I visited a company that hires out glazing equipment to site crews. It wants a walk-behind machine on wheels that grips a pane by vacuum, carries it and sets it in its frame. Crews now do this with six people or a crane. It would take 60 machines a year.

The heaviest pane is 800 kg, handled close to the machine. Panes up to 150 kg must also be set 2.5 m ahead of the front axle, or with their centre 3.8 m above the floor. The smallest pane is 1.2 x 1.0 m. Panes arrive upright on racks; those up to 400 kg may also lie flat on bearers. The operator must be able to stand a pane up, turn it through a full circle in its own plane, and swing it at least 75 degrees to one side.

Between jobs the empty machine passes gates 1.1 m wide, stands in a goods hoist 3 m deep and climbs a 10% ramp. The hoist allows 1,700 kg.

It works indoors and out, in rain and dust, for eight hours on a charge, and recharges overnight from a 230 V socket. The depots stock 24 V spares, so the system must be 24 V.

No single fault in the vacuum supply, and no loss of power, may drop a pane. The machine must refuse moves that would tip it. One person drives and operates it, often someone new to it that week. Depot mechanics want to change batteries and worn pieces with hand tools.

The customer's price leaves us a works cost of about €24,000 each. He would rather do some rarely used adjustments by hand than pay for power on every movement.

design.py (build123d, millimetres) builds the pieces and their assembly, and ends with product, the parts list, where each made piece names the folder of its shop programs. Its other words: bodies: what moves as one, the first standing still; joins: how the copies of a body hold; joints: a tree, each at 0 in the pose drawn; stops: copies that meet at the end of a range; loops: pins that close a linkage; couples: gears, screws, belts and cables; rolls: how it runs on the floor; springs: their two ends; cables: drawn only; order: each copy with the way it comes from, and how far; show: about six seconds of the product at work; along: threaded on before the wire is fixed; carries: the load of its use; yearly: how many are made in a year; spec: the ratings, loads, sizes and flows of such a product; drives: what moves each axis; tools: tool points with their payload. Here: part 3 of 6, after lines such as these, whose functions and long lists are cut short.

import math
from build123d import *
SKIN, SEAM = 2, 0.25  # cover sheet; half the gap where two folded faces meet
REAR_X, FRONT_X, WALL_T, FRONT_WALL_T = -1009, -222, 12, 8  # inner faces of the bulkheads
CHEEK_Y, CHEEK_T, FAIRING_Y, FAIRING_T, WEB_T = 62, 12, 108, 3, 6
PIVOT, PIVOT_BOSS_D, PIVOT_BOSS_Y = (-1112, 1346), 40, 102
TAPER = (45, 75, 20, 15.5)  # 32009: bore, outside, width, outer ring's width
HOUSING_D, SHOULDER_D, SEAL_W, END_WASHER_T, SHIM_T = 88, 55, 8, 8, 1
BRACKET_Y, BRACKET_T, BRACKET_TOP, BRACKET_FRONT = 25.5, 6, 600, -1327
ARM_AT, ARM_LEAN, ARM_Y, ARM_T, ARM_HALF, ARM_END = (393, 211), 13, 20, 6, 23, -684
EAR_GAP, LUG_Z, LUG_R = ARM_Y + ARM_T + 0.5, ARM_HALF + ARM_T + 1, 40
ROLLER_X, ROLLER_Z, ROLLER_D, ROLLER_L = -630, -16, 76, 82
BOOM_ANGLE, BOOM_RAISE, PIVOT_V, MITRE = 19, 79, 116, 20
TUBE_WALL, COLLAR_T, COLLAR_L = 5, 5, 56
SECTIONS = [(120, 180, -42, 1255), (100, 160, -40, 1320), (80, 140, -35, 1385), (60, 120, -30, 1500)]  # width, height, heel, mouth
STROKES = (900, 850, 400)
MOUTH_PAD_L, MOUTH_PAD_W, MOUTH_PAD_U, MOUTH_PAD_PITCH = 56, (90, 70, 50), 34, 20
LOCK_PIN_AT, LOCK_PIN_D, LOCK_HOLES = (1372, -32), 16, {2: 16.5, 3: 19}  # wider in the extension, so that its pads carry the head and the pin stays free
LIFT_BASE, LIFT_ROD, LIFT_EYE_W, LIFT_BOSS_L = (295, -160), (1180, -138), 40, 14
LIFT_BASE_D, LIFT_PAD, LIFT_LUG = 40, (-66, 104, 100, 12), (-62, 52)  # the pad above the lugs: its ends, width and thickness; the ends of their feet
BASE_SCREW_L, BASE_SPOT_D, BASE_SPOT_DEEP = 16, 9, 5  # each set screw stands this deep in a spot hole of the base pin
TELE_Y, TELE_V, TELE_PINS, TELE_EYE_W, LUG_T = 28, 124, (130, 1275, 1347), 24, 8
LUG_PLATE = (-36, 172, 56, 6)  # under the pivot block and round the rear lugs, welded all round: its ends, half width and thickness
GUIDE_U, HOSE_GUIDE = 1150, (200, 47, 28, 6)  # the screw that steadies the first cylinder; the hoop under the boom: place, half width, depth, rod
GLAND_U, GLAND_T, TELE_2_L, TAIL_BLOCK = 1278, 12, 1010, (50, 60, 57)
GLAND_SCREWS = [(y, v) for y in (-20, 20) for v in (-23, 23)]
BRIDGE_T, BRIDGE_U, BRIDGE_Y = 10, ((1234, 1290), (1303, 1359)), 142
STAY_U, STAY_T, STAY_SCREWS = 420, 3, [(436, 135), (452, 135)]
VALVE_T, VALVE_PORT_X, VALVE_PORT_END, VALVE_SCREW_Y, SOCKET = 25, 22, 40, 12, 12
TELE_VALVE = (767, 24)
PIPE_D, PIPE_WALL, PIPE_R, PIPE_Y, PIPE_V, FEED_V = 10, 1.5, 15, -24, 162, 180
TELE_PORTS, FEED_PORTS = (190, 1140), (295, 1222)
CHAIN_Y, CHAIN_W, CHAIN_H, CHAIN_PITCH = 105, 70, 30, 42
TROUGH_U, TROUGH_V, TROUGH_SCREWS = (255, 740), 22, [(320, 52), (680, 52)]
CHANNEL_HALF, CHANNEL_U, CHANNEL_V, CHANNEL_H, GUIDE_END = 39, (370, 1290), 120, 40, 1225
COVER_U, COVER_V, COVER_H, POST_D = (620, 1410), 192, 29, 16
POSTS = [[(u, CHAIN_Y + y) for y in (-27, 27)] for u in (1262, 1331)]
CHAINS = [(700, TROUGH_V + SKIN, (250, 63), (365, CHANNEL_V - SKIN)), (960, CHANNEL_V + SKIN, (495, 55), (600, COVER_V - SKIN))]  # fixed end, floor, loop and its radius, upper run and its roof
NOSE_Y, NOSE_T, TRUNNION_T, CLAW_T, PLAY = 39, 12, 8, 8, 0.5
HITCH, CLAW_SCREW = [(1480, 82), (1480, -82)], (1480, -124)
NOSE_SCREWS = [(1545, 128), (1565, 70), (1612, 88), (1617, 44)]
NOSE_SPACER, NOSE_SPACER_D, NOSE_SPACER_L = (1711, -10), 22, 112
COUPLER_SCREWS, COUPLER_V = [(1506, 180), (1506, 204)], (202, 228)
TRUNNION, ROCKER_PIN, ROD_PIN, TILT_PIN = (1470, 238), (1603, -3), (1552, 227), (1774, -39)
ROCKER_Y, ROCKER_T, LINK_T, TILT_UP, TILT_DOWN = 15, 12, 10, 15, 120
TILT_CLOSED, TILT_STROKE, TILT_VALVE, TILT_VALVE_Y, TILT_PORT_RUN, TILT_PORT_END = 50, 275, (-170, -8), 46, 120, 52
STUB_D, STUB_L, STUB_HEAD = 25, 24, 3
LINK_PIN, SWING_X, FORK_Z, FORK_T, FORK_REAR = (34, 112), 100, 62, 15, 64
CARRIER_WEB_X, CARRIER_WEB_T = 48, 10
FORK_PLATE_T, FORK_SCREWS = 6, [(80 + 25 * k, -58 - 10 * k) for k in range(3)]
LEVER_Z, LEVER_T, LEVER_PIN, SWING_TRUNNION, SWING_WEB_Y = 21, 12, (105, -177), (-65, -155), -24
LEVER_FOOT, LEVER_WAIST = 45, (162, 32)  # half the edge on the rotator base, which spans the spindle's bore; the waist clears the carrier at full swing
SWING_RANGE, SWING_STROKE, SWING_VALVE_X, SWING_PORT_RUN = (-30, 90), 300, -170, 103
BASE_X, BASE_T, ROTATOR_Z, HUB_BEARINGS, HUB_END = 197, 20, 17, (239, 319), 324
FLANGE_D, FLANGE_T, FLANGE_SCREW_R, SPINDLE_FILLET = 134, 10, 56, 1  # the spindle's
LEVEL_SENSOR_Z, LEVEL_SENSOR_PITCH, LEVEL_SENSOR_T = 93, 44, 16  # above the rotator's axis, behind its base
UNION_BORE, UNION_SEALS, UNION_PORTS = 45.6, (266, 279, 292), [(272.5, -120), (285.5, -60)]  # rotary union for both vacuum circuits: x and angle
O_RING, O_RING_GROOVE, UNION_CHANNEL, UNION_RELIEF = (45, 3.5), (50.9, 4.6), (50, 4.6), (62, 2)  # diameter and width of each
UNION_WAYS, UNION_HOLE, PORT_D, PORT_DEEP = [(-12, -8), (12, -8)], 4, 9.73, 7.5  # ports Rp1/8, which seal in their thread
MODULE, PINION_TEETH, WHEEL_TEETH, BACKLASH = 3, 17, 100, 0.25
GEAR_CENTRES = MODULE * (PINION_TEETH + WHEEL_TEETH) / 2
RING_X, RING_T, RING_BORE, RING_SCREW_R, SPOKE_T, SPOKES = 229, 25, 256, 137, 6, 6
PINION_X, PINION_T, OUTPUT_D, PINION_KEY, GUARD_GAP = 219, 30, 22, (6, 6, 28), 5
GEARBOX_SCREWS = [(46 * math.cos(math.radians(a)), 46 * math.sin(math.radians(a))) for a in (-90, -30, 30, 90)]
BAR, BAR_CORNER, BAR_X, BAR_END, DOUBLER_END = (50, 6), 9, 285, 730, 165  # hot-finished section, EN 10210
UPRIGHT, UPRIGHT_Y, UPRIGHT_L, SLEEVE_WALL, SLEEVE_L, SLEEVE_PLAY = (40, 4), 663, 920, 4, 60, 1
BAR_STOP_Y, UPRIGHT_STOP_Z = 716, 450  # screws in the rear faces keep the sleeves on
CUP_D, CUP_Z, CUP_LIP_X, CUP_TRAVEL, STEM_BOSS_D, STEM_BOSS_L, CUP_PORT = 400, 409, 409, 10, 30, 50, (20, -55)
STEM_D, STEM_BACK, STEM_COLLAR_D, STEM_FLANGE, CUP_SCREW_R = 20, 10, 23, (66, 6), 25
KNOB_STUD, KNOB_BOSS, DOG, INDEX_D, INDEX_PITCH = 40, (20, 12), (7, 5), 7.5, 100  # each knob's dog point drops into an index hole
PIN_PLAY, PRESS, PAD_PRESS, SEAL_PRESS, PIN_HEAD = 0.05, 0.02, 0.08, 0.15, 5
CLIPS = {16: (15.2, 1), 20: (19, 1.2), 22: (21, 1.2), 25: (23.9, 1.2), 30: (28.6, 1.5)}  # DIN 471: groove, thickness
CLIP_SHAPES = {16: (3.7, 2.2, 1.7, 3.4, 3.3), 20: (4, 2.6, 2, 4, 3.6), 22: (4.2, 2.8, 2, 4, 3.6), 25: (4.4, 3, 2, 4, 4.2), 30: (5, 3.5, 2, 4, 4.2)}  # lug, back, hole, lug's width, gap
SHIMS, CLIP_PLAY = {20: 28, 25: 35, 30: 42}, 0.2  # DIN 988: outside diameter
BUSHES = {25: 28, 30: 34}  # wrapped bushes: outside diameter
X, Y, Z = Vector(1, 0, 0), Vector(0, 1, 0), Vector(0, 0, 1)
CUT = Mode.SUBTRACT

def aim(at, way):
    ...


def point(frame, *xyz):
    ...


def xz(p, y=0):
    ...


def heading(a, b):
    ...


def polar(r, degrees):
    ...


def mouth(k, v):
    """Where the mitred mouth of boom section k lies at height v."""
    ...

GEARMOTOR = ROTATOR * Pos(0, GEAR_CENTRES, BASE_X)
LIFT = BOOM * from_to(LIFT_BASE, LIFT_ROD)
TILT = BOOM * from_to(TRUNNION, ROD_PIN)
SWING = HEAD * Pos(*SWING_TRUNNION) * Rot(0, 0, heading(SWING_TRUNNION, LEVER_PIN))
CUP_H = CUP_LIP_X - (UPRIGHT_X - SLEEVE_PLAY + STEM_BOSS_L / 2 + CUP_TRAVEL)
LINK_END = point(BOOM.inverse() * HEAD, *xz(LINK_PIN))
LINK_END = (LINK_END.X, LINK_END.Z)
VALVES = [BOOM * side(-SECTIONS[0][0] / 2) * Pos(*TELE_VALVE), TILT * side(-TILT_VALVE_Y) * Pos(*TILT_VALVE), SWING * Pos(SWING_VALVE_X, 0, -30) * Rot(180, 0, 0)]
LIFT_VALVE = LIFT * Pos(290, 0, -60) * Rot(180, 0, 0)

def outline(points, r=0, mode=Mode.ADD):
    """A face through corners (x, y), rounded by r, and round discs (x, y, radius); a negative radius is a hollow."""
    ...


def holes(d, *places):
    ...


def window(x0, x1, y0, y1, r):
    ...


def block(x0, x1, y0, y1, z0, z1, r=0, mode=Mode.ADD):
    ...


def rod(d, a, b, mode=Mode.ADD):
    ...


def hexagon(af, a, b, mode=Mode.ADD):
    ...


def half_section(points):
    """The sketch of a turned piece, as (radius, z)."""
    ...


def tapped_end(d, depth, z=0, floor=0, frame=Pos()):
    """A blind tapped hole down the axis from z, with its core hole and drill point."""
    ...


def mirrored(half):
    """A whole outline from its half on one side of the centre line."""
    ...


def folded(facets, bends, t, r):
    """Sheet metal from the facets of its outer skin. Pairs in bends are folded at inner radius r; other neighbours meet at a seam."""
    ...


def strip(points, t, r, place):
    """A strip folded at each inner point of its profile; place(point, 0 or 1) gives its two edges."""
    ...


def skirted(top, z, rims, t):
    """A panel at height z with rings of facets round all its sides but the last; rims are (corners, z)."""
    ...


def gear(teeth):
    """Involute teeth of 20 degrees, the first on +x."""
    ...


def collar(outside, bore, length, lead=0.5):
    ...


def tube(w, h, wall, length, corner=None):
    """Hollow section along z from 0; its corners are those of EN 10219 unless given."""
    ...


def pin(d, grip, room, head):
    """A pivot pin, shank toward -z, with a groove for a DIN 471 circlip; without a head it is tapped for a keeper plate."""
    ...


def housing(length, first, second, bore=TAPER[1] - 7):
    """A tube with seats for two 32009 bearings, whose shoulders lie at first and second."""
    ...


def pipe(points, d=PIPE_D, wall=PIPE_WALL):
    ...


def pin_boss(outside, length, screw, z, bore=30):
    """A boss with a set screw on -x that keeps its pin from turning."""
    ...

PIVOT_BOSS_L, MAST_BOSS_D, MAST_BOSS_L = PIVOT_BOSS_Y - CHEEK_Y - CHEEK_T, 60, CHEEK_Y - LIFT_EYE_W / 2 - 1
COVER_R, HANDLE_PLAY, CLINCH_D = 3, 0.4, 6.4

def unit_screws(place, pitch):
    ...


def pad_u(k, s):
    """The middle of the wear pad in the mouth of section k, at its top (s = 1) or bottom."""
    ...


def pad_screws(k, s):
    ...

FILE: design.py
def make_lug_plate():
    back, front, half, t = LUG_PLATE
    with BuildPart() as plate:
        with BuildSketch():
            outline(mirrored([(back, half), (front - 14, half), (front, half - 14)]), 4)
            for s in (-1, 1):
                y = s * (TELE_EYE_W / 2 + 1 + LUG_T / 2) - TELE_Y
                window(TELE_PINS[0] - 37, TELE_PINS[0] + 15, y - LUG_T / 2 - 0.4, y + LUG_T / 2 + 0.4, 0.5)
        extrude(amount=t)
    return plate.part


HOSE_HOOP = [(0, s * HOSE_GUIDE[1], -z * HOSE_GUIDE[2]) for s, z in ((-1, 0), (-1, 1), (1, 1), (1, 0))]


def make_hose_guide():  # the lines are tied to it
    return pipe(HOSE_HOOP, HOSE_GUIDE[3], 0)


def make_guide_screw():  # DIN 923
    with BuildPart() as screw:
        for d, z0, z1 in ((6, -9, 0), (8, 0, 5), (13, 5, 8.1)):
            rod(d, (0, 0, z0), (0, 0, z1))
        block(-0.8, 0.8, -7, 7, 6.5, 9, mode=CUT)
    return screw.part


def make_heel_cap():
    with BuildPart() as cap:
        with BuildSketch():
            RectangleRounded(SECTIONS[0][0] - 4, SECTIONS[0][1] - 4, 8)
            holes(10, (0, 18 - SECTIONS[0][1] / 2))  # drain
        extrude(amount=3)
    return cap.part


PIVOT_BLOCK = (2 * (PIVOT_V - SECTIONS[0][1] / 2), 2 * (CHEEK_Y - PLAY))  # across flats, length
PIVOT_SOLE = PIVOT_BLOCK[0] / 2 - LUG_PLATE[3]  # from the bore's axis to the face that sits on the lug plate


def make_pivot_block():
    with BuildPart() as pivot:
        hexagon(PIVOT_BLOCK[0], (0, 0, 0), (0, 0, PIVOT_BLOCK[1]))
        Hole(BUSHES[30] / 2)
        split(bisect_by=Plane.XZ.offset(PIVOT_SOLE), keep=Keep.BOTTOM)
    return pivot.part


def make_lift_pad():
    back, front, width, t = LIFT_PAD
    with BuildPart() as pad:
        with BuildSketch():
            outline(mirrored([(back, width / 2), (front, width / 2)]), 8)
            holes(12, *[(u - LIFT_ROD[0], 0) for u in pad_screws(0, -1)])
        extrude(amount=t)
    return pad.part


def make_lift_lug():
    (back, front), base = LIFT_LUG, -SECTIONS[0][1] / 2 - LIFT_PAD[3] - LIFT_ROD[1]
    with BuildPart() as lug:
        with BuildSketch():
            outline([(back, base), (back + 2, base - 8), (0, 0, 32), (front - 1, base - 8), (front, base)])
            holes(30, (0, 0))
        extrude(amount=WALL_T)
    return lug.part


def make_lift_boss():
    return pin_boss(46, LIFT_BOSS_L, 6, LIFT_BOSS_L / 2)


def tele_lug(height):
    with BuildPart() as lug:
        with BuildSketch():
            outline([(-36, -height), (12, -height), (0, 0, 21), (-36, 6 - height)])
            holes(20, (0, 0))
        extrude(amount=LUG_T)
    return lug.part


def make_cylinder_lug():
    return tele_lug(TELE_V - SECTIONS[0][1] / 2)


def make_tall_cylinder_lug():
    return tele_lug(TELE_V - SECTIONS[2][1] / 2 - BRIDGE_T)


def bridge_plate(k):
    (u0, u1), y = BRIDGE_U[k - 1], SECTIONS[k][0] / 2 + COLLAR_T
    with BuildPart() as bridge:
        with BuildSketch():
            outline([(u0, -y), (u1, -y), (u1, y), (u1 - 12, y + 20), (u1 - 12, BRIDGE_Y), (u0 + 12, BRIDGE_Y), (u0 + 12, y + 20), (u0, y)], 3)
            with Locations((pad_u(k, 1), 0)):
                SlotCenterToCenter(MOUTH_PAD_PITCH - 4, 16, mode=CUT)
        extrude(amount=BRIDGE_T)
    return bridge.part


def make_first_bridge():
    return bridge_plate(1)


def make_second_bridge():
    return bridge_plate(2)


def make_gland_plate():
    with BuildPart() as plate:
        with BuildSketch():
            outline([(-27, SECTIONS[0][1] / 2 - TELE_V), (27, SECTIONS[0][1] / 2 - TELE_V), (21, 26, 6), (-21, 26, 6)])
            window(-16, 16, -21, 21, 6)
            holes(8.5, *GLAND_SCREWS)
        extrude(amount=GLAND_T)
    return plate.part


def post(length):
    with BuildPart() as pillar:
        rod(POST_D, (0, 0, 0), (0, 0, length))
        tapped_end(6, 14, length)
    return pillar.part


def make_channel_post():
    return post(CHANNEL_V - SECTIONS[1][1] / 2 - BRIDGE_T)


def make_cover_post():
    return post(COVER_V - SKIN - SECTIONS[2][1] / 2 - BRIDGE_T)


def make_extension_stop():
    with BuildPart() as stop:
        with BuildSketch():
            RectangleRounded(30, 30, 2)
        extrude(amount=4)
    return stop.part


def make_hitch_plate():
    v, front = SECTIONS[3][1] / 2 - 2 * TUBE_WALL - 2, SECTIONS[3][3] + 3
    with BuildPart() as plate:
        with BuildSketch():
            outline([(mouth(2, v), v), (mouth(2, -v), -v), (1430, -v), (*HITCH[1], 30), (front, -v), (front, v), (*HITCH[0], 30), (1430, v)])
            holes(25, *HITCH)
        extrude(amount=LUG_T)
    return plate.part


def make_lock_pin():
    with BuildPart() as lock:
        rod(LOCK_PIN_D, (0, 0, -100), (0, 0, 0))
        chamfer(lock.edges().sort_by(Axis.Z)[0], 2)
        rod(24, (0, 0, 0), (0, 0, 20))
        with BuildSketch(Plane.XY.offset(13)):  # folding grip
            with Locations((-4, -22)):
                RectangleRounded(62, 48, 8)
                RectangleRounded(54, 40, 4, mode=CUT)
        extrude(amount=4)
    return lock.part


def make_tail_block():
    w, h, length = TAIL_BLOCK
    with BuildPart() as slider:
        block(-w / 2, w / 2, -h / 2, h / 2, 0, length)
        rod(11, (0, TAIL_BLOCK_DROP, 0), (0, TAIL_BLOCK_DROP, length), CUT)
    return slider.part


def make_large_washer():  # ISO 7093
    return collar(30, 10.5, 2.5, 0)


TAIL_BLOCK_DROP = TELE_V - SECTIONS[0][1] / 2 - 0.5 - TAIL_BLOCK[1] / 2


# ---------------------------------------------------------------- cylinders and valves
def bored(bore, rod_d, start, end, front):
    rod(bore, (start, 0, 0), (end, 0, 0), CUT)
    rod(rod_d + 0.1, (end, 0, 0), (front, 0, 0), CUT)


def eye(x, outside, width, pin_d, axis=Y):
    rod(outside, X * x - axis * width / 2, X * x + axis * width / 2)
    rod(pin_d + 0.1, X * x - axis * width, X * x + axis * width, CUT)


def ram(bore, rod_d, piston, length, shoulder, neck, pin_x):
    rod(bore - 0.1, (piston, 0, 0), (piston + length, 0, 0))
    rod(rod_d, (piston, 0, 0), (shoulder, 0, 0))
    rod(neck, (shoulder, 0, 0), (pin_x, 0, 0))


def port(at, out, socket=True):
    """A G1/4 fitting for 10 mm pipe, ISO 8434-1, whose nut ends at this point."""
    hexagon(17, Vector(at) - out * 16, at)
    if socket:
        rod(PIPE_D, Vector(at) - out * SOCKET, at, CUT)


def elbow(x, y, z, out):
    """A banjo fitting on top of a barrel; the pipe's end lies on x."""
    block(x - SOCKET, x + SOCKET, y - 9, y + 9, 15, z + 10, 4)
    rod(PIPE_D, (x, y, z), (x + out * SOCKET, y, z), CUT)


def valve_pad(frame, thick, deep=6):
    with Locations(frame):
        Box(60, 40, thick, align=(Align.CENTER, Align.CENTER, Align.MAX))
    for s in (-1, 1):
        rod(6, point(frame, 0, s * VALVE_SCREW_Y, 0), point(frame, 0, s * VALVE_SCREW_Y, -deep), CUT)


def trunnions(axis, half, wall):
    """Bosses with seats for two stubs that pass through plates of this thickness."""
    rod(36, axis * -half, axis * half)
    seat = half - (STUB_L - wall - 2 * PLAY)
    for s in (-1, 1):
        rod(STUB_D, axis * s * seat, axis * s * half, CUT)
        rod(10, axis * s * (seat - 15), axis * s * seat, CUT)


LIFT_L, LIFT_OUT, LIFT_STROKE = math.dist(LIFT_BASE, LIFT_ROD), 3, 520
TILT_L, SWING_L = math.dist(TRUNNION, ROD_PIN), math.dist(SWING_TRUNNION, LEVER_PIN)
FULL_SWING = Pos(SWING_X, 0) * Rot(0, 0, SWING_RANGE[1]) * Pos(-SWING_X, 0)
SWING_CLOSED = (point(FULL_SWING, *LEVER_PIN) - Vector(SWING_TRUNNION)).length - SWING_STROKE  # the stroke's end stops the frame beside the chain trays
TRUNNION_Y = NOSE_Y + NOSE_T


def make_lift_barrel():
    with BuildPart() as barrel:
        rod(90, (50, 0, 0), (815, 0, 0))
        chamfer(barrel.edges().filter_by(GeomType.CIRCLE), 4)
        block(0, 50, -LIFT_EYE_W / 2, LIFT_EYE_W / 2, -26, 26)
        eye(0, 72, LIFT_EYE_W, LIFT_BASE_D)
        rod(PIPE_D, (70, 0, -49), (790, 0, -49))  # feed tubes from the valve's pad to both ends
        for x in (70, 790):
            rod(22, (x, 0, -42), (x, 0, -57))
        valve_pad(LIFT.inverse() * LIFT_VALVE, 24, 12)
        bored(80, 40, 75, 225 + LIFT_STROKE, 815)
    return barrel.part


def make_lift_rod():
    with BuildPart() as piston:
        ram(80, 40, 75 + LIFT_OUT, 150, LIFT_L - 25, 36, LIFT_L)
        eye(LIFT_L, 60, LIFT_EYE_W, 30)
    return piston.part


def make_first_telescope_barrel():
    with BuildPart() as barrel:
        rod(50, (35, 0, 0), (1085, 0, 0))
        chamfer(barrel.edges().filter_by(GeomType.CIRCLE), 2)
        block(0, 35, -TELE_EYE_W / 2, TELE_EYE_W / 2, -15, 15)
        eye(0, 40, TELE_EYE_W, 20)
        for u, out in zip(TELE_PORTS, (1, -1)):
            elbow(u - TELE_PINS[0], PIPE_Y + TELE_Y, PIPE_V - TELE_V, out)
        # A forked foot slips under the guide screw's head with 1 mm of play. Held here too, the barrel guides its rod, which then buckles at 5 x the greatest push
        x, sole = GUIDE_U - TELE_PINS[0], SECTIONS[0][1] / 2 - TELE_V
        block(x - 24, x + 7, -14, 14, sole + 0.5, -20)
        block(x - 5, x + 7, -5, 5, sole, sole + 5, mode=CUT)
        block(x - 8, x + 7, -8, 8, sole + 4.5, -25, mode=CUT)
        bored(40, 30, 50, 110 + STROKES[0], 1085)
    return barrel.part


def make_first_telescope_rod():  # hollow, its two passages feed the second cylinder
    length, head = TELE_PINS[1] - TELE_PINS[0], FEED_PORTS[1] - TELE_PINS[0]
    with BuildPart() as piston:
        ram(40, 30, 50, 60, head, 22, length)
        eye(length, 40, TELE_EYE_W, 20)
        elbow(head + SOCKET, 0, FEED_V - TELE_V, -1)
        block(head, head + 2 * SOCKET, -TELE_EYE_W / 2, TELE_EYE_W / 2, -15, 20)
        rod(PIPE_D, (head + SOCKET, 0, PIPE_V - TELE_V), (head + 2 * SOCKET, 0, PIPE_V - TELE_V), CUT)
    return piston.part


def make_second_telescope_barrel():
    with BuildPart() as barrel:
        rod(50, (-TELE_2_L, 0, 0), (0, 0, 0))
        block(-GLAND_T, 0, -27, 27, -30, 30)
        elbow(FEED_PORTS[0] - GLAND_U, 0, FEED_V - TELE_V, 1)
        elbow(FEED_PORTS[1] + SOCKET - GLAND_U, 0, PIPE_V - TELE_V, 1)
        for y, z in GLAND_SCREWS:
            rod(8, (-GLAND_T, y, z), (0, y, z), CUT)
        rod(10, (-TELE_2_L, 0, 0), (12 - TELE_2_L, 0, 0), CUT)
        bored(40, 30, 15 - TELE_2_L, 85 + STROKES[1] - TELE_2_L, 0)
    return barrel.part


def make_second_telescope_rod():
    length = TELE_PINS[2] - GLAND_U
    with BuildPart() as piston:
        ram(40, 30, 15 - TELE_2_L, 70, 22, 22, length)
        eye(length, 40, TELE_EYE_W, 20)
    return piston.part


def make_tilt_barrel():
    with BuildPart() as barrel:
        rod(73, (-337, 0, 0), (20, 0, 0))
        rod(86, (-16, 0, 0), (14, 0, 0))
        chamfer(barrel.edges().filter_by(GeomType.CIRCLE).group_by(SortBy.RADIUS)[-1], 3)
        trunnions(Y, TRUNNION_Y - PLAY, TRUNNION_T)
        valve_pad(TILT.inverse() * VALVES[1], 28)
        for s in (-1, 1):
            port((TILT_VALVE[0] + s * (VALVE_PORT_X + TILT_PORT_RUN), 0, TILT_PORT_END), Z)
        bored(63, 28, -323, TILT_STROKE - 299, 20)
    return barrel.part


def make_tilt_rod():
    with BuildPart() as piston:
        ram(63, 28, TILT_L - TILT_CLOSED - 323, 24, TILT_L - 28, 26, TILT_L)
        eye(TILT_L, 44, 2 * ROCKER_Y - 1, 25)
    return piston.part


def make_swing_barrel():
    with BuildPart() as barrel:
        rod(50, (-317, 0, 0), (45, 0, 0))
        chamfer(barrel.edges().filter_by(GeomType.CIRCLE), 2)
        rod(62, (-19, 0, 0), (19, 0, 0))
        trunnions(Z, FORK_Z - PLAY, FORK_T)
        valve_pad(SWING.inverse() * VALVES[2], 16)
        for s in (-1, 1):
            port((SWING_VALVE_X + s * (VALVE_PORT_X + SWING_PORT_RUN), -VALVE_PORT_END, 0), -Y)
        bored(40, 25, -305, SWING_STROKE - 285, 45)
    return barrel.part


def make_swing_rod():
    with BuildPart() as piston:
        ram(40, 25, SWING_L - SWING_CLOSED - 305, 20, SWING_L - 25, 22, SWING_L)
        eye(SWING_L, 40, 2 * LEVER_Z - 1, 20, Z)
    return piston.part


def holding_valve(piped):
    z = VALVE_T / 2
    with BuildPart() as valve:
        with BuildSketch():
            outline([(-68, -12), (-58, -22), (58, -22), (68, -12), (68, 24), (-68, 24)])
            holes(6.6, (0, -VALVE_SCREW_Y), (0, VALVE_SCREW_Y))
        extrude(amount=VALVE_T)
        for s in (-1, 1):
            hexagon(20, (s * 68, 8, z), (s * 86, 8, z))  # cartridges
            rod(12, (s * 86, 8, z), (s * 108, 8, z))
            port((s * VALVE_PORT_X, VALVE_PORT_END, z), Y, socket=piped)
            port((s * 45, -38, z), -Y, socket=False)
    return valve.part


def make_holding_valve():
    return holding_valve(True)


def make_lift_valve():  # it feeds the cylinder through its flange; the two ports on its +y edge are test points
    return holding_valve(False)


VALVE_Y, PIPE_FOOT = -SECTIONS[0][0] / 2 - VALVE_T / 2, TELE_VALVE[1] + VALVE_PORT_END - SOCKET
TILT_PIPE_Y, SWING_PIPE_Z = TILT_VALVE_Y + VALVE_T / 2, 30 + VALVE_T / 2
PIPES = {
    "out": [(TELE_VALVE[0] - VALVE_PORT_X, VALVE_Y, PIPE_FOOT), (TELE_VALVE[0] - VALVE_PORT_X, VALVE_Y, PIPE_V), (TELE_VALVE[0] - VALVE_PORT_X, PIPE_Y, PIPE_V), (TELE_PORTS[0], PIPE_Y, PIPE_V)],
    "in": [(TELE_VALVE[0] + VALVE_PORT_X, VALVE_Y, PIPE_FOOT), (TELE_VALVE[0] + VALVE_PORT_X, VALVE_Y, PIPE_V), (TELE_VALVE[0] + VALVE_PORT_X, PIPE_Y, PIPE_V), (TELE_PORTS[1], PIPE_Y, PIPE_V)],
    "feed": [(FEED_PORTS[0], TELE_Y, FEED_V), (FEED_PORTS[1] - 50, TELE_Y, FEED_V), (FEED_PORTS[1] - 50, -TELE_Y, FEED_V), (FEED_PORTS[1] + SOCKET, -TELE_Y, FEED_V)],
    "return": [(FEED_PORTS[1] + SOCKET + du, s * TELE_Y, PIPE_V) for du, s in ((0, 1), (37, 1), (37, -1), (0, -1))],
    "tilt": [(x * math.hypot(TILT_PORT_RUN, TILT_PIPE_Y), 0, z) for x, z in ((0, TILT_VALVE[1] + VALVE_PORT_END - SOCKET), (0, 82), (1, 82), (1, TILT_PORT_END - SOCKET))],
    "swing": [(x * math.hypot(SWING_PORT_RUN, SWING_PIPE_Z), 0, z) for x, z in ((0, VALVE_PORT_END - SOCKET), (0, 70), (1, 70), (1, VALVE_PORT_END - SOCKET))]}


def make_extend_pipe():
    return pipe(PIPES["out"])


def make_retract_pipe():
    return pipe(PIPES["in"])


def make_feed_pipe():
    return pipe(PIPES["feed"])


def make_return_pipe():
    return pipe(PIPES["return"])


def make_tilt_pipe():
    return pipe(PIPES["tilt"])


def make_swing_pipe():
    return pipe(PIPES["swing"])


def make_coupler_block():
    (u, low), (_, high) = COUPLER_SCREWS
    with BuildPart() as coupler:
        block(u - 10, u + 10, low - 10, high + 38, 0, 28, 2)
        for v in COUPLER_V:
            hexagon(19, (u + 10, v, 15), (u + 26, v, 15))
            rod(23, (u + 26, v, 15), (u + 62, v, 15))
        for at in COUPLER_SCREWS:
            rod(6.6, (*at, 0), (*at, 28), CUT)
    return coupler.part


# ---------------------------------------------------------------- cable chains
def chain_joints(k):
    """The joints of chain k in u and v: its fixed run with the loop, and its moving run."""
    end, floor, (u, r), (upper, roof) = CHAINS[k]
    low, high = floor + CHAIN_H / 2, roof - CHAIN_H / 2
    count, steps = round((end - u) / CHAIN_PITCH), round(math.radians(230) * r / CHAIN_PITCH)
    fixed = [Vector(end + (u - end) * i / count, low) for i in range(count)]
    fixed += [Vector(u, low + r) + Vector(polar(r, 270 - 230 * i / steps)) for i in range(steps + 1)]
    moving = [Vector(upper + CHAIN_PITCH * i, high) for i in range(3)]
    return fixed + [moving[0] + (fixed[-1] - moving[0]).normalized() * (CHAIN_H + 0.1)], moving


CHAIN_ENDS = [[(fixed[0] + fixed[1]) / 2, (moving[1] + moving[2]) / 2] for fixed, moving in map(chain_joints, (0, 1))]


def chain(k, run):
    joints, end, s = chain_joints(k)[run], CHAIN_ENDS[k][run], 2 * run - 1
    links = [(Pos((a + b) / 2) * Rot(0, 0, heading(tuple(a), tuple(b))), (b - a).length) for a, b in zip(joints, joints[1:])]
    with BuildPart() as links_:
        with BuildSketch(Plane.XY, Plane.XY.offset(CHAIN_W - 5)):
            for place, length in links:
                with Locations(place):
                    SlotCenterToCenter(length, CHAIN_H - 0.2)
        extrude(amount=5)
        with BuildSketch():
            with Locations(*[place * Pos(0, e * (CHAIN_H / 2 - 2.5)) for place, _ in links for e in (-1, 1)]):
                Rectangle(16, 3)
            with Locations(end + Y * s * (CHAIN_H / 2 - 2.5)):
                Rectangle(24, 5)
        extrude(amount=CHAIN_W)
        rod(5, end + Z * CHAIN_W / 2, end + Z * CHAIN_W / 2 + Y * s * CHAIN_H, CUT)
    return links_.part


def make_first_chain_loop():
    return chain(0, 0)


def make_first_chain_end():
    return chain(0, 1)


def make_second_chain_loop():
    return chain(1, 0)


def make_second_chain_end():
    return chain(1, 1)


def channel(span, v, left, right, y0=CHAIN_Y - CHANNEL_HALF):
    """A folded channel along u whose web's outer face lies at v; left and right are the heights of its walls."""
    y1 = CHAIN_Y + CHANNEL_HALF
    return strip([(y0, v + right), (y0, v), (y1, v), (y1, v + left)], SKIN, SKIN, lambda p, k: (span[k], *p))


def web_holes(d, v, *places):
    for u, y in places:
        rod(d, (u, y, v - 2 * SKIN), (u, y, v + 2 * SKIN), CUT)


def hose_window():
    block(HOSE_TURN_U - 45, HOSE_TURN_U + 20, CHAIN_Y - 31, CHAIN_Y + 31, CHANNEL_V - 2 * SKIN, CHANNEL_V + 2 * SKIN, 6, CUT)


HOSE_TURN_U, STAY_Y = 1100, CHAIN_Y - CHANNEL_HALF
CHANNEL_SCREWS = [(CHAIN_ENDS[0][1].X, CHAIN_Y), (CHAIN_ENDS[1][0].X, CHAIN_Y)]


def make_chain_trough():
    wall = SECTIONS[0][0] / 2
    with BuildPart() as trough:
        add(channel(TROUGH_U, TROUGH_V, 20, 42, wall))
        web_holes(6, TROUGH_V, (CHAIN_ENDS[0][0].X, CHAIN_Y))
        for p in TROUGH_SCREWS:
            rod(7, xz(p, wall), xz(p, wall + SKIN), CUT)
    return trough.part


def make_chain_channel():
    with BuildPart() as tray:
        add(channel(CHANNEL_U, CHANNEL_V, CHANNEL_H, CHANNEL_H))
        web_holes(6, CHANNEL_V, *CHANNEL_SCREWS)
        hose_window()
        web_holes(7, CHANNEL_V, *POSTS[0])
        for at in STAY_SCREWS:
            rod(5, xz(at, STAY_Y), xz(at, STAY_Y + SKIN), CUT)
    return tray.part


def make_chain_guide():
    with BuildPart() as guide:
        add(channel((CHANNEL_U[0], GUIDE_END), CHANNEL_V, -CHAIN_H, -CHAIN_H))
        web_holes(6, CHANNEL_V, *CHANNEL_SCREWS)
        hose_window()
    return guide.part


def make_channel_stay():  # it rests the channel's free end on the second cylinder
    top, low, nose = TELE_V + 25 + STAY_T, CHANNEL_V + 5, STAY_SCREWS[1][0] + 10
    root = [(STAY_U + s * 18, STAY_Y, top) for s in (-1, 1)]
    with BuildPart() as stay:
        add(folded([[*root, (STAY_U + 8, TELE_Y - 10, top), (STAY_U - 8, TELE_Y - 10, top)],
                    [*root, (nose, STAY_Y, top - 10), (nose, STAY_Y, low), (root[0][0], STAY_Y, low)]], [(0, 1)], STAY_T, STAY_T))
        for at in STAY_SCREWS:
            rod(5.5, xz(at, STAY_Y), xz(at, STAY_Y - STAY_T), CUT)
    return stay.part


def make_chain_cover():
    with BuildPart() as cover:
        add(channel(COVER_U, COVER_V, -COVER_H, -COVER_H))
        web_holes(6, COVER_V, (CHAIN_ENDS[1][1].X, CHAIN_Y))
        web_holes(7, COVER_V, *POSTS[1])
    return cover.part


# ================================================================ nose and tilt linkage
HITCH_R, HITCH_THROAT = 26, [(1507, -48), (1507, 48)]
NOSE_WEB, NOSE_WEBS = (120, 8), [Pos(1595, 0, -78), Pos(1512, 0, 10) * Rot(0, 90, 0)]
BOSS_L = 2 * (NOSE_Y - PLAY)
LINK_Y = ROCKER_Y + ROCKER_T + PLAY
LINK_L = math.dist(ROD_PIN, LINK_END)


def make_nose_plate():
    with BuildPart() as plate:
        with BuildSketch():
            outline([(*HITCH[1], HITCH_R), (1535, -84), (*TILT_PIN, 45), (1562, 146), (1530, 146), (*HITCH[0], HITCH_R), *HITCH_THROAT[::-1]])
            holes(25, *HITCH, ROCKER_PIN)
            holes(30, TILT_PIN)
            holes(12, *NOSE_SCREWS)
            holes(NOSE_SPACER_D + 0.3, NOSE_SPACER)
        extrude(amount=NOSE_T)
    return plate.part


def make_nose_web():
    with BuildPart() as web:
        with BuildSketch():
            Rectangle(NOSE_WEB[0], 2 * NOSE_Y)
        extrude(amount=NOSE_WEB[1])
    return web.part


def make_nose_spacer():
    with BuildPart() as spacer:
        rod(NOSE_SPACER_D, (0, 0, 0), (0, 0, NOSE_SPACER_L))
    return spacer.part


def make_trunnion_plate():
    with BuildPart() as plate:
        with BuildSketch():
            outline([(*CLAW_SCREW, 16), (1516, -108), (1541, -64), (1554, 52), (1606, 28), (1634, 32), (1629, 100), (1564, 152), (*TRUNNION, 30),
                     (1476, 127), (*HITCH[0], HITCH_R), *HITCH_THROAT[::-1], (*HITCH[1], HITCH_R)], 4)
            holes(25, *HITCH)
            holes(BUSHES[STUB_D], TRUNNION)
            holes(13, *NOSE_SCREWS)
            holes(10, CLAW_SCREW)
            holes(6, *COUPLER_SCREWS)
        extrude(amount=TRUNNION_T)
    return plate.part


def make_claw():
    with BuildPart() as claw:
        with BuildSketch():
            outline([(*HITCH[0], 25), (1424, 58), (1424, -72), (*CLAW_SCREW, 19), (*HITCH[1], 27), (1464, -28), (1460, 42)], 8)
            holes(26, *HITCH)
            holes(11, CLAW_SCREW)
        extrude(amount=CLAW_T)
    return claw.part

def make_keeper_plate():
    with BuildPart() as keeper:
        with BuildSketch():
            outline([(-22, 14), (-20, -14), (8, -30), (24, -6), (10, 20)], 3)
            holes(9, (0, 0))
        extrude(amount=5)
    return keeper.part


def make_rocker():
    with BuildPart() as rocker:
        with BuildSketch():
            outline([(0, 0, 32), (math.dist(ROCKER_PIN, ROD_PIN), 0, 24)])
            holes(40.3, (0, 0))
            holes(25, (math.dist(ROCKER_PIN, ROD_PIN), 0))
        extrude(amount=ROCKER_T)
    return rocker.part


def make_rocker_hub():
    return collar(40, BUSHES[25], BOSS_L)


def make_tilt_link():
    with BuildPart() as link:
        with BuildSketch():
            SlotArc(Edge.make_three_point_arc((0, 0), (LINK_L / 2, 30), (LINK_L, 0)), 52)
            holes(BUSHES[25], (0, 0), (LINK_L, 0))
        extrude(amount=LINK_T)
    return link.part


def make_trunnion_stub():
    r = (STUB_D - PIN_PLAY) / 2
    with BuildPart() as stub:
        revolve(half_section([(5.5, STUB_HEAD), (15.5, STUB_HEAD), (16, STUB_HEAD - 0.5), (16, 0), (r, 0), (r, 1 - STUB_L), (r - 1, -STUB_L), (5.5, -STUB_L)]), Axis.Z)
    return stub.part


# ================================================================ head
FORK_TOP = FORK_Z + FORK_T
SWING_BOSS_D, THRUST_T = 56, 2
SWING_HUB_L = 2 * (FORK_Z - THRUST_T) - 0.4
PINION = GEARMOTOR * Rot(0, 0, 90 / PINION_TEETH)
PINION_Z = PINION_X - BASE_X
RING_SCREWS = [polar(RING_SCREW_R, 30 + 360 * k / SPOKES) for k in range(SPOKES)]
HUB_X = HUB_BEARINGS[0] - SEAL_W - 2
FLANGE_SCREWS = [polar(FLANGE_SCREW_R, 30 + 60 * k) for k in range(6)]
SPINDLE_PORTS = [(Pos(*at) * Rot(180, 0, 0), x - BASE_X + UNION_HOLE) for at, (x, _) in zip(UNION_WAYS, UNION_PORTS)]  # mouth, depth
HUB_PORTS = [aim((*polar(HOUSING_D / 2, angle), x - HUB_X), (*polar(1, angle), 0)) for x, angle in UNION_PORTS]


def make_carrier_lug():
    lip = FORK_REAR + 14
    with BuildPart() as lug:
        with BuildSketch():
            outline([(0, 0, 36), (42, -FORK_TOP - 18), (lip, -FORK_TOP - 14), (lip, -FORK_TOP), (FORK_REAR, -FORK_TOP), (FORK_REAR, FORK_TOP), (lip, FORK_TOP), (lip, FORK_TOP + 8), (*LINK_PIN, 24)])
            holes(46.3, (0, 0))
            holes(25, LINK_PIN)
        extrude(amount=ROCKER_T)
    return lug.part


def make_tilt_hub():
    return collar(46, BUSHES[30], BOSS_L)


def make_lug_spacer():
    return collar(38, 26, 2 * ROCKER_Y)


def make_carrier_web():  # it joins the lugs against the twist of a pane swung to the side
    with BuildPart() as web:
        with BuildSketch():
            Rectangle(2 * ROCKER_Y, 2 * FORK_TOP)
        extrude(amount=CARRIER_WEB_T)
    return web.part


def make_carrier_fork():
    with BuildPart() as fork:
        with BuildSketch():
            outline([(FORK_REAR, 46), (FORK_REAR, -75), (50, -102), (10, -124), (*SWING_TRUNNION, 26), (75, -125, 72), (SWING_X, 0, 48)])
            holes(BUSHES[30], (SWING_X, 0))
            holes(BUSHES[STUB_D], SWING_TRUNNION)
            holes(8, *FORK_SCREWS)
        extrude(amount=FORK_T)
    return fork.part


def make_fork_plate():
    with BuildPart() as plate:
        with BuildSketch():
            outline([(FORK_REAR + 2, -34), (FORK_REAR + 2, -72), (126, -98), (144, -88), (144, -34)], 5)
            holes(9, *FORK_SCREWS)
        extrude(amount=FORK_PLATE_T)
    return plate.part


def make_swing_hub():
    return pin_boss(SWING_BOSS_D, SWING_HUB_L, 8, SWING_HUB_L / 2)


def make_swing_lever():
    with BuildPart() as lever:
        with BuildSketch():
            outline([(SWING_X, 0, 35), (58, -100, -52), (*LEVER_PIN, 24), (112, -112, 78), (BASE_X, -LEVER_FOOT), (BASE_X, LEVER_FOOT), LEVER_WAIST])
            holes(SWING_BOSS_D + 0.3, (SWING_X, 0))
            holes(20, LEVER_PIN)
        extrude(amount=LEVER_T)
    return lever.part


def make_swing_web():
    with BuildPart() as web:
        with BuildSketch():
            outline(mirrored([(SWING_X + SWING_BOSS_D / 2, LEVER_Z), (BASE_X, LEVER_Z)]))
        extrude(amount=LEVER_T)
    return web.part


def make_rotator_base():
    with BuildPart() as base:
        with BuildSketch():
            outline([(-50, -62), (50, -62), (50, 100), (0, GEAR_CENTRES, 56), (-50, 100)], 8)
            Circle(FLANGE_D / 2 + 2)
            holes(SHOULDER_D, (0, 0))
            holes(10, *FLANGE_SCREWS)
            holes(6, *unit_screws((0, LEVEL_SENSOR_Z), LEVEL_SENSOR_PITCH))
            holes(62, (0, GEAR_CENTRES))
            holes(8, *[(x, GEAR_CENTRES + y) for x, y in GEARBOX_SCREWS])
        extrude(amount=BASE_T)
    return base.part


SPINDLE_D, SPINDLE_SHOULDER, SPINDLE_END = TAPER[0] - PRESS, HUB_BEARINGS[0] - BASE_X, HUB_BEARINGS[1] - BASE_X - SHIM_T


def plain_spindle():
    r, pilot, seat, face = SHOULDER_D / 2, (SHOULDER_D - PIN_PLAY) / 2, SPINDLE_D / 2, BASE_T + FLANGE_T
    with BuildPart() as spindle:
        revolve(half_section([(0, 0), (pilot - 1, 0), (pilot, 1), (pilot, BASE_T), (FLANGE_D / 2, BASE_T), (FLANGE_D / 2, face), (r, face), (r, SPINDLE_SHOULDER - 1), (r - 0.5, SPINDLE_SHOULDER),
                              (seat, SPINDLE_SHOULDER), (seat, SPINDLE_END - 3), (seat - 1, SPINDLE_END), (0, SPINDLE_END)]), Axis.Z)
        fillet(spindle.edges().filter_by(GeomType.CIRCLE).filter_by_position(Axis.Z, SPINDLE_SHOULDER, SPINDLE_SHOULDER).sort_by(SortBy.RADIUS)[0], SPINDLE_FILLET)
    return spindle.part


def make_spindle():  # Hard and ground under bearings and seals. As on a car's stub axle the cones slide on, since the load stands still on them
    with BuildPart() as spindle:
        add(plain_spindle())
        tapped_end(12, 24, SPINDLE_END)
        for at in FLANGE_SCREWS:
            rod(11, (*at, BASE_T), (*at, BASE_T + FLANGE_T), CUT)
        for (mouth_at, deep), at, (x, _) in zip(SPINDLE_PORTS, UNION_WAYS, UNION_PORTS):
            tapped_end(PORT_D, PORT_DEEP, floor=deep, frame=mouth_at)
            rod(UNION_HOLE, (*at, x - BASE_X), Vector(at) * 2 + Z * (x - BASE_X), CUT)
    return spindle.part


GUARD_FRONT = BAR_X - BAR[0] / 2 - GUARD_GAP - BASE_X


def make_pinion_guard():
    plan = [(40, -18), (40, 20), (20, 40), (-20, 40), (-40, 20), (-40, -18)]
    with BuildPart() as guard:
        add(folded(*skirted(plan, GUARD_FRONT, [(plan, BASE_T)], SKIN), SKIN, SKIN))
    return guard.part


def make_gearmotor_housing():
    worm = lambda y: (-45, y, -32)
    with BuildPart() as gearbox:
        rod(108, (0, 0, -8), (0, 0, 0))
        rod(76, (0, 0, -58), (0, 0, -8))
        rod(61.8, (0, 0, 0), (0, 0, 4))  # spigot
        rod(48, worm(-52), worm(60))
        rod(54, worm(-62), worm(-48))
        rod(30.1, (0, 0, -45), (0, 0, 4), CUT)
        rod(50.1, (0, 0, -40.1), (0, 0, -19.9), CUT)
        for x, y in GEARBOX_SCREWS:
            rod(9, (x, y, -8), (x, y, 0), CUT)
        add(Solid.make_cone(24, 45, 12, Plane(origin=worm(58), z_dir=Y)))
    return gearbox.part


def make_gearmotor_motor():
    with BuildPart() as motor:
        rod(90, (-45, 70, -32), (-45, 200, -32))
        fillet(motor.edges().sort_by(Axis.Y)[-1], 2)
    return motor.part


def key_seat(d, key, z):
    with BuildSketch(Plane.YZ.offset(d / 2 - 3.5)) as seat:
        with Locations((0, z)):
            SlotOverall(key[2], key[0], rotation=90)
    return seat.sketch


def make_gearmotor_shaft():
    groove, clip = CLIPS[OUTPUT_D]
    z, r = PINION_Z + PINION_T + 0.2, OUTPUT_D / 2
    with BuildPart() as shaft:
        revolve(half_section([(0, -44), (15, -44), (15, -40), (25, -40), (25, -20), (15, -20), (15, PINION_Z), (r, PINION_Z), (r, z), (groove / 2, z), (groove / 2, z + clip + 0.1),
                              (r, z + clip + 0.1), (r, z + 2.5), (0, z + 2.5)]), Axis.Z)
        extrude(key_seat(OUTPUT_D, PINION_KEY, PINION_Z + PINION_T / 2), amount=5, mode=CUT)
    return shaft.part


def make_pinion():
    with BuildPart() as pinion:
        with BuildSketch():
            gear(PINION_TEETH)
            holes(OUTPUT_D, (0, 0))
        extrude(amount=PINION_T)
        block(0, OUTPUT_D / 2 + 2.8, -PINION_KEY[0] / 2, PINION_KEY[0] / 2, 0, PINION_T, mode=CUT)  # DIN 6885 keyway
    return pinion.part


def make_gear_ring():
    with BuildPart() as ring:
        with BuildSketch():
            gear(WHEEL_TEETH)
            holes(RING_BORE, (0, 0))
            holes(6, *RING_SCREWS)
        extrude(amount=RING_T)
    return ring.part


def make_spoked_wheel():
    with BuildPart() as wheel:
        with BuildSketch() as face:
            Circle(RING_BORE / 2 - 1)
            Circle(64, mode=CUT)
            with PolarLocations(0, SPOKES // 2, angular_range=180):
                Rectangle(RING_BORE, 36, mode=CUT)
            fillet(face.vertices(), 5)
        rod(MODULE * WHEEL_TEETH + 2, (0, 0, 0), (0, 0, SPOKE_T))
        extrude(face.sketch, amount=SPOKE_T, mode=CUT)
        for d, places in ((HOUSING_D + 0.3, [(0, 0)]), (6.6, RING_SCREWS)):
            with Locations(*places):
                Hole(d / 2)
    return wheel.part


UNION_ENDS = (HUB_BEARINGS[0] + TAPER[2] - HUB_X, HUB_BEARINGS[1] - TAPER[2] - HUB_X)
UNION_GROOVES = [*[(*O_RING_GROOVE, x - HUB_X) for x in UNION_SEALS], *[(*UNION_CHANNEL, x - HUB_X) for x, _ in UNION_PORTS]]  # diameter, width, middle


def plain_hub():
    with BuildPart() as hub:
        add(housing(HUB_END - HUB_X, *UNION_ENDS, UNION_BORE))
        for z, s in zip(UNION_ENDS, (1, -1)):  # room for the cones
            rod(UNION_RELIEF[0], Z * z, Z * (z + s * UNION_RELIEF[1]), CUT)
    return hub.part


def make_rotator_hub():
    with BuildPart() as hub:
        add(plain_hub())
        for d, width, z in UNION_GROOVES:
            rod(d, Z * (z - width / 2), Z * (z + width / 2), CUT)
        for mouth_at in HUB_PORTS:
            tapped_end(PORT_D, PORT_DEEP, frame=mouth_at)
            rod(UNION_HOLE, mouth_at.position, point(mouth_at, 0, 0, -22), CUT)
    return hub.part


def make_union_seal():
    with BuildPart() as seal:
        Torus(sum(O_RING) / 2, O_RING[1] / 2)
    return seal.part


def make_push_in_fitting():  # R1/8, taper
    with BuildPart() as fitting:
        rod(PORT_D, (0, 0, -6), (0, 0, 0))
        hexagon(14, (0, 0, 0), (0, 0, 5))
        rod(13.8, (0, 0, 0), (0, 0, 18.5))
        rod(12, (0, 0, 0), (0, 0, 21))
        Hole(3)
        rod(8.2, (0, 0, 2.5), (0, 0, 21), CUT)
    return fitting.part


def make_hub_cap():
    seat = (TAPER[1] + 0.07) / 2
    with BuildPart() as cap:
        revolve(half_section([(0, 14), (40, 14), (42, 12), (42, 0), (seat, 0), (seat, -5), (seat - 1, -6), (33, -6), (33, 12), (0, 12)]), Axis.Z)
    return cap.part


def make_crossbar_doubler():
    with BuildPart() as doubler:
        with BuildSketch():
            outline(mirrored([(DOUBLER_END, 17), (0, 0, 54), (-DOUBLER_END, 17)]))
            holes(HOUSING_D + 0.3, (0, 0))
        extrude(amount=SPOKE_T)
    return doubler.part


BAR_START = math.floor(math.sqrt(HOUSING_D**2 - BAR[0] ** 2) / 2)


def make_crossbar():  # z from the hub's axis; its inner end is coped to the hub
    with BuildPart() as bar:
        add(tube(BAR[0], *BAR, BAR_END - BAR_START, BAR_CORNER).moved(Pos(0, 0, BAR_START)))
        rod(HOUSING_D, -X * BAR[0], X * BAR[0], CUT)
        rod(10, (0, -BAR[0], BAR_END - 16), (0, BAR[0], BAR_END - 16), CUT)
        rod(8, Z * BAR_STOP_Y, Z * BAR_STOP_Y + X * BAR[0], CUT)
        for z in range(UPRIGHT_Y, DOUBLER_END + SLEEVE_L // 2, -INDEX_PITCH):
            rod(INDEX_D, Z * z, Z * z - Y * BAR[0], CUT)
    return bar.part


def sleeve(inside, screw):
    w = inside + 2 * (SLEEVE_PLAY + SLEEVE_WALL)
    with BuildPart() as slider:
        add(tube(w, w, SLEEVE_WALL, SLEEVE_L))
        rod(11, Z * SLEEVE_L / 2, Z * SLEEVE_L / 2 + screw * w, CUT)
    return slider.part


def make_bar_sleeve():
    return sleeve(BAR[0], -Y)


def make_upright():
    with BuildPart() as upright:
        add(tube(UPRIGHT[0], UPRIGHT[0], UPRIGHT[1], UPRIGHT_L))
        for z in [UPRIGHT_L / 2 + s * (CUP_Z - k * INDEX_PITCH) for s in (-1, 1) for k in range(4)]:  # in a rear corner
            rod(INDEX_D, Z * z, Z * z + (Y - X) * UPRIGHT[0], CUT)
        for z in [UPRIGHT_L / 2 + s * UPRIGHT_STOP_Z for s in (-1, 1)]:
            rod(6, Z * z, Z * z + Y * UPRIGHT[0], CUT)
    return upright.part


def make_knob_boss():
    return collar(KNOB_BOSS[0], 10, KNOB_BOSS[1], 0)


def make_cup_holder():
    return sleeve(UPRIGHT[0], Y - X)


def make_stem_boss():
    return collar(STEM_BOSS_D, STEM_D, STEM_BOSS_L)


CUP_HUB, CUP_BACK = 14, 20
CUP_SCREWS = [polar(CUP_SCREW_R, 45 + 90 * k) for k in range(4)]
CUP_SPRING = (28, 2, CUP_TRAVEL + CUP_HUB)  # outside, wire, fitted length
STEM_SEAT = STEM_BOSS_L + CUP_SPRING[2]  # the back of the stem's flange
CUP_FACE = STEM_SEAT + STEM_FLANGE[1] - (STEM_BACK + STEM_BOSS_L + CUP_TRAVEL)  # where the cup's plate meets the flange


def make_cup_stem():  # its flange takes the cup's moment
    r, stop, collar_r, flange, top = (STEM_D - PIN_PLAY) / 2, STEM_BOSS_L + CUP_TRAVEL, STEM_COLLAR_D / 2, STEM_FLANGE[0] / 2, STEM_SEAT + STEM_FLANGE[1]
    with BuildPart() as stem:
        revolve(half_section([(0, 0), (r - 1, 0), (r, 1), (r, stop), (collar_r, stop), (collar_r, STEM_SEAT), (flange, STEM_SEAT), (flange, top - 0.5), (flange - 0.5, top), (0, top)]), Axis.Z)
        tapped_end(10, 20, frame=Rot(180, 0, 0))
        for at in CUP_SCREWS:
            rod(6.6, (*at, STEM_SEAT), (*at, top), CUT)
    return stem.part


def make_cup_spring():
    return collar(CUP_SPRING[0], CUP_SPRING[0] - 2 * CUP_SPRING[1], CUP_SPRING[2], 0)


def make_cup_plate():
    with BuildPart() as plate:
        rod(STEM_FLANGE[0], (0, 0, CUP_FACE), (0, 0, CUP_HUB))
        rod(CUP_D - 34, (0, 0, CUP_HUB), (0, 0, CUP_BACK))
        hexagon(17, (*CUP_PORT, 0), (*CUP_PORT, CUP_HUB))
        rod(8, (*CUP_PORT, 0), (*CUP_PORT, CUP_BACK), CUT)
        for at in CUP_SCREWS:
            rod(6, (*at, CUP_FACE), (*at, CUP_BACK), CUT)
    return plate.part


def make_cup_pad():
    r, floor = CUP_D / 2, CUP_BACK + 6
    with BuildPart() as pad:
        revolve(half_section([(0, CUP_BACK), (r - 17, CUP_BACK), (r - 17, CUP_HUB), (r - 10, CUP_HUB), (r - 10, floor - 2), (r, CUP_H - 2), (r - 1, CUP_H), (r - 19, floor + 4),
                              (r - 40, floor + 4), (r - 43, floor), (0, floor)]), Axis.Z)
        studs = [Rot(0, 0, 22.5 * k + 11) * Pos(36 + 14 * i, 0, floor + 1) for k in range(16) for i in range(9)]  # they carry the pane
        with Locations(*[stud for stud in studs if (stud.position - Vector(*CUP_PORT, floor)).length > 12]):
            Box(5, 9, 4)
        rod(10, (*CUP_PORT, CUP_BACK), (*CUP_PORT, floor), CUT)
        for at in CUP_SCREWS:  # room for the screws' tips
            rod(8, (*at, CUP_BACK), (*at, CUP_BACK + 2), CUT)
    return pad.part


def make_cup_filter():
    with BuildPart() as mesh:
        rod(10, (0, 0, 0), (0, 0, 6))
        rod(4, (0, 0, 0), (0, 0, 6), CUT)
    return mesh.part


def make_star_knob():  # DIN 6336
    with BuildPart() as knob:
        with BuildSketch(Plane.XY.offset(13)) as star:
            Circle(20)
            with PolarLocations(22.4, 7):
                Circle(6, mode=CUT)
            fillet(star.vertices(), 2.4)
        extrude(amount=13)
        rod(16, (0, 0, 0), (0, 0, 13))
        rod(10, (0, 0, -KNOB_STUD), (0, 0, 0))
        rod(DOG[0], (0, 0, -KNOB_STUD - DOG[1]), (0, 0, 0))
    return knob.part


# ================================================================ pins
GRIPS = {"Boom pivot pin": (30, 2 * PIVOT_BOSS_Y), "Lift rod pin": (30, LIFT_EYE_W + 2 * (1 + WALL_T + LIFT_BOSS_L)), "Telescope pin": (20, TELE_EYE_W + 2 * (1 + LUG_T)),
         "Hitch pin": (25, 2 * (TRUNNION_Y + TRUNNION_T + CLAW_T)), "Rocker pin": (25, 2 * TRUNNION_Y), "Tilt pin": (30, 2 * TRUNNION_Y), "Link pin": (25, 2 * (LINK_Y + LINK_T)),
         "Swing pin": (30, 2 * (FORK_TOP + PLAY)), "Lever pin": (20, 2 * (LEVER_Z + LEVER_T)), "Stabiliser pin": (25, 2 * (LUG_Z + WALL_T)),
         "Roller axle": (16, ROLLER_L + 2 * (1 + ARM_T)), "Tiller pin": (16, 2 * (BRACKET_Y + BRACKET_T))}
# Pins through wide weldments and stacked plates have a shim ring under the circlip, chosen from 0.1 to 2 thick. The small forks are welded in jigs that set their outer faces
SHIMMED = ["Boom pivot pin", "Lift rod pin", "Hitch pin", "Rocker pin", "Tilt pin", "Link pin", "Swing pin"]
CLIP_ROOMS = {name: CLIP_PLAY + SHIM_T * (name in SHIMMED) for name in GRIPS}


def make_pin(name):
    return pin(*GRIPS[name], CLIP_ROOMS[name], head=name not in ("Rocker pin", "Tilt pin"))


BASE_SPOTS = [aim((0, (LIFT_BASE_D - PIN_PLAY) / 2, CHEEK_Y + CHEEK_T + s * (CHEEK_Y - MAST_BOSS_L / 2)), Y) for s in (-1, 1)]
DRILL_POINT = math.tan(math.radians(90 - 118 / 2))
BASE_SPOT_TIP = BASE_SPOT_DEEP + 8 / 2 * DRILL_POINT  # the rim of the M8 screw seats in the drill's cone


def make_lift_base_pin():  # a puller screws into its left end; the set screws in its spot holes keep it from turning and sliding
    r = BASE_SPOT_D / 2
    with BuildPart() as shaft:
        rod(LIFT_BASE_D - PIN_PLAY, (0, 0, 0), (0, 0, 2 * (CHEEK_Y + CHEEK_T)))
        chamfer(shaft.edges().filter_by(GeomType.CIRCLE), 1)
        tapped_end(12, 24, frame=Rot(180, 0, 0))
        spot = revolve(half_section([(0, 0), (r, 0), (r, r * DRILL_POINT - BASE_SPOT_TIP), (0, -BASE_SPOT_TIP)]), Axis.Z, mode=Mode.PRIVATE)
        with Locations(BASE_SPOTS):
            add(spot, mode=CUT)
    return shaft.part


# ================================================================ standard parts
HEADS = {"ISO4762": {5: 8.5, 6: 10, 8: 13, 10: 16, 12: 18}, "ISO7380": {5: 9.5, 6: 10.5}, "ISO4017": {12: (18, 7.5), 16: (24, 10)},
         "ISO7040": {5: (8, 4.7, 6.2), 8: (13, 6.8, 9.2), 12: (18, 10.8, 14.4)}}


def make_fastener(name):
    standard, size = name.split()
    d, length = (*map(int, size[1:].split("x")), 0)[:2]
    with BuildPart() as part:
        if standard == "ISO7040":
            af, nut, crown = HEADS[standard][d]
            hexagon(af, (0, 0, 0), (0, 0, nut))
            rod(0.9 * af, (0, 0, 0), (0, 0, crown))
            Hole(d / 2)
        elif standard == "ISO7089":
            add(collar(2 * d, d + 1, 2.5, 0))
        elif standard == "STUD":
            rod(d, (0, 0, 0), (0, 0, length))
        elif standard == "CLINCH":
            rod(8.7, (0, 0, 0), (0, 0, 2))
            rod(CLINCH_D, (0, 0, -0.9), (0, 0, 0))
            Hole(d / 2)
        elif standard == "STANDOFF":
            add(collar(4.2, d, length, 0))
        else:
            rod(d, (0, 0, -length), (0, 0, 0))
        if standard == "ISO4762":
            rod(HEADS[standard][d], (0, 0, 0), (0, 0, d))
            hexagon(0.8 * d, (0, 0, d / 2), (0, 0, d), CUT)
        elif standard == "ISO7380":
            r = HEADS[standard][d] / 2
            revolve(half_section([(0, 0), (r, 0), (r, 0.1 * d), (0.75 * r, 0.38 * d), (0.4 * r, 0.55 * d), (0, 0.55 * d)]), Axis.Z)
            hexagon(0.6 * d, (0, 0, 0.2 * d), (0, 0, d), CUT)
        elif standard == "ISO4017":
            hexagon(HEADS[standard][d][0], (0, 0, 0), (0, 0, HEADS[standard][d][1]))
        elif standard == "ISO7045":
            rod(5.6, (0, 0, 0), (0, 0, 2.4))
    return part.part


def make_circlip(d):  # DIN 471
    inner, (lug, back, hole, wide, gap) = CLIPS[d][0] / 2, CLIP_SHAPES[d]
    x = (gap + wide) / 2
    with BuildPart() as ring:
        with BuildSketch() as flat:
            with Locations((0, 0.2 * back)):
                Circle(inner + 0.8 * back)
            with Locations((-x, -0.6 * inner), (x, -0.6 * inner)):
                Rectangle(wide, inner + lug, align=(Align.CENTER, Align.MAX))
            Circle(inner + lug, mode=Mode.INTERSECT)
            Circle(inner, mode=CUT)
            Rectangle(gap, inner + 2 * lug, align=(Align.CENTER, Align.MAX), mode=CUT)
            fillet(flat.vertices(), 0.15 * back)
            holes(hole, *[(s * x, -math.sqrt((inner + lug - hole) ** 2 - x * x)) for s in (-1, 1)])
        extrude(amount=CLIPS[d][1])
    return ring.part


def make_bush(d, length):
    return collar(BUSHES[d], d, length, 0)
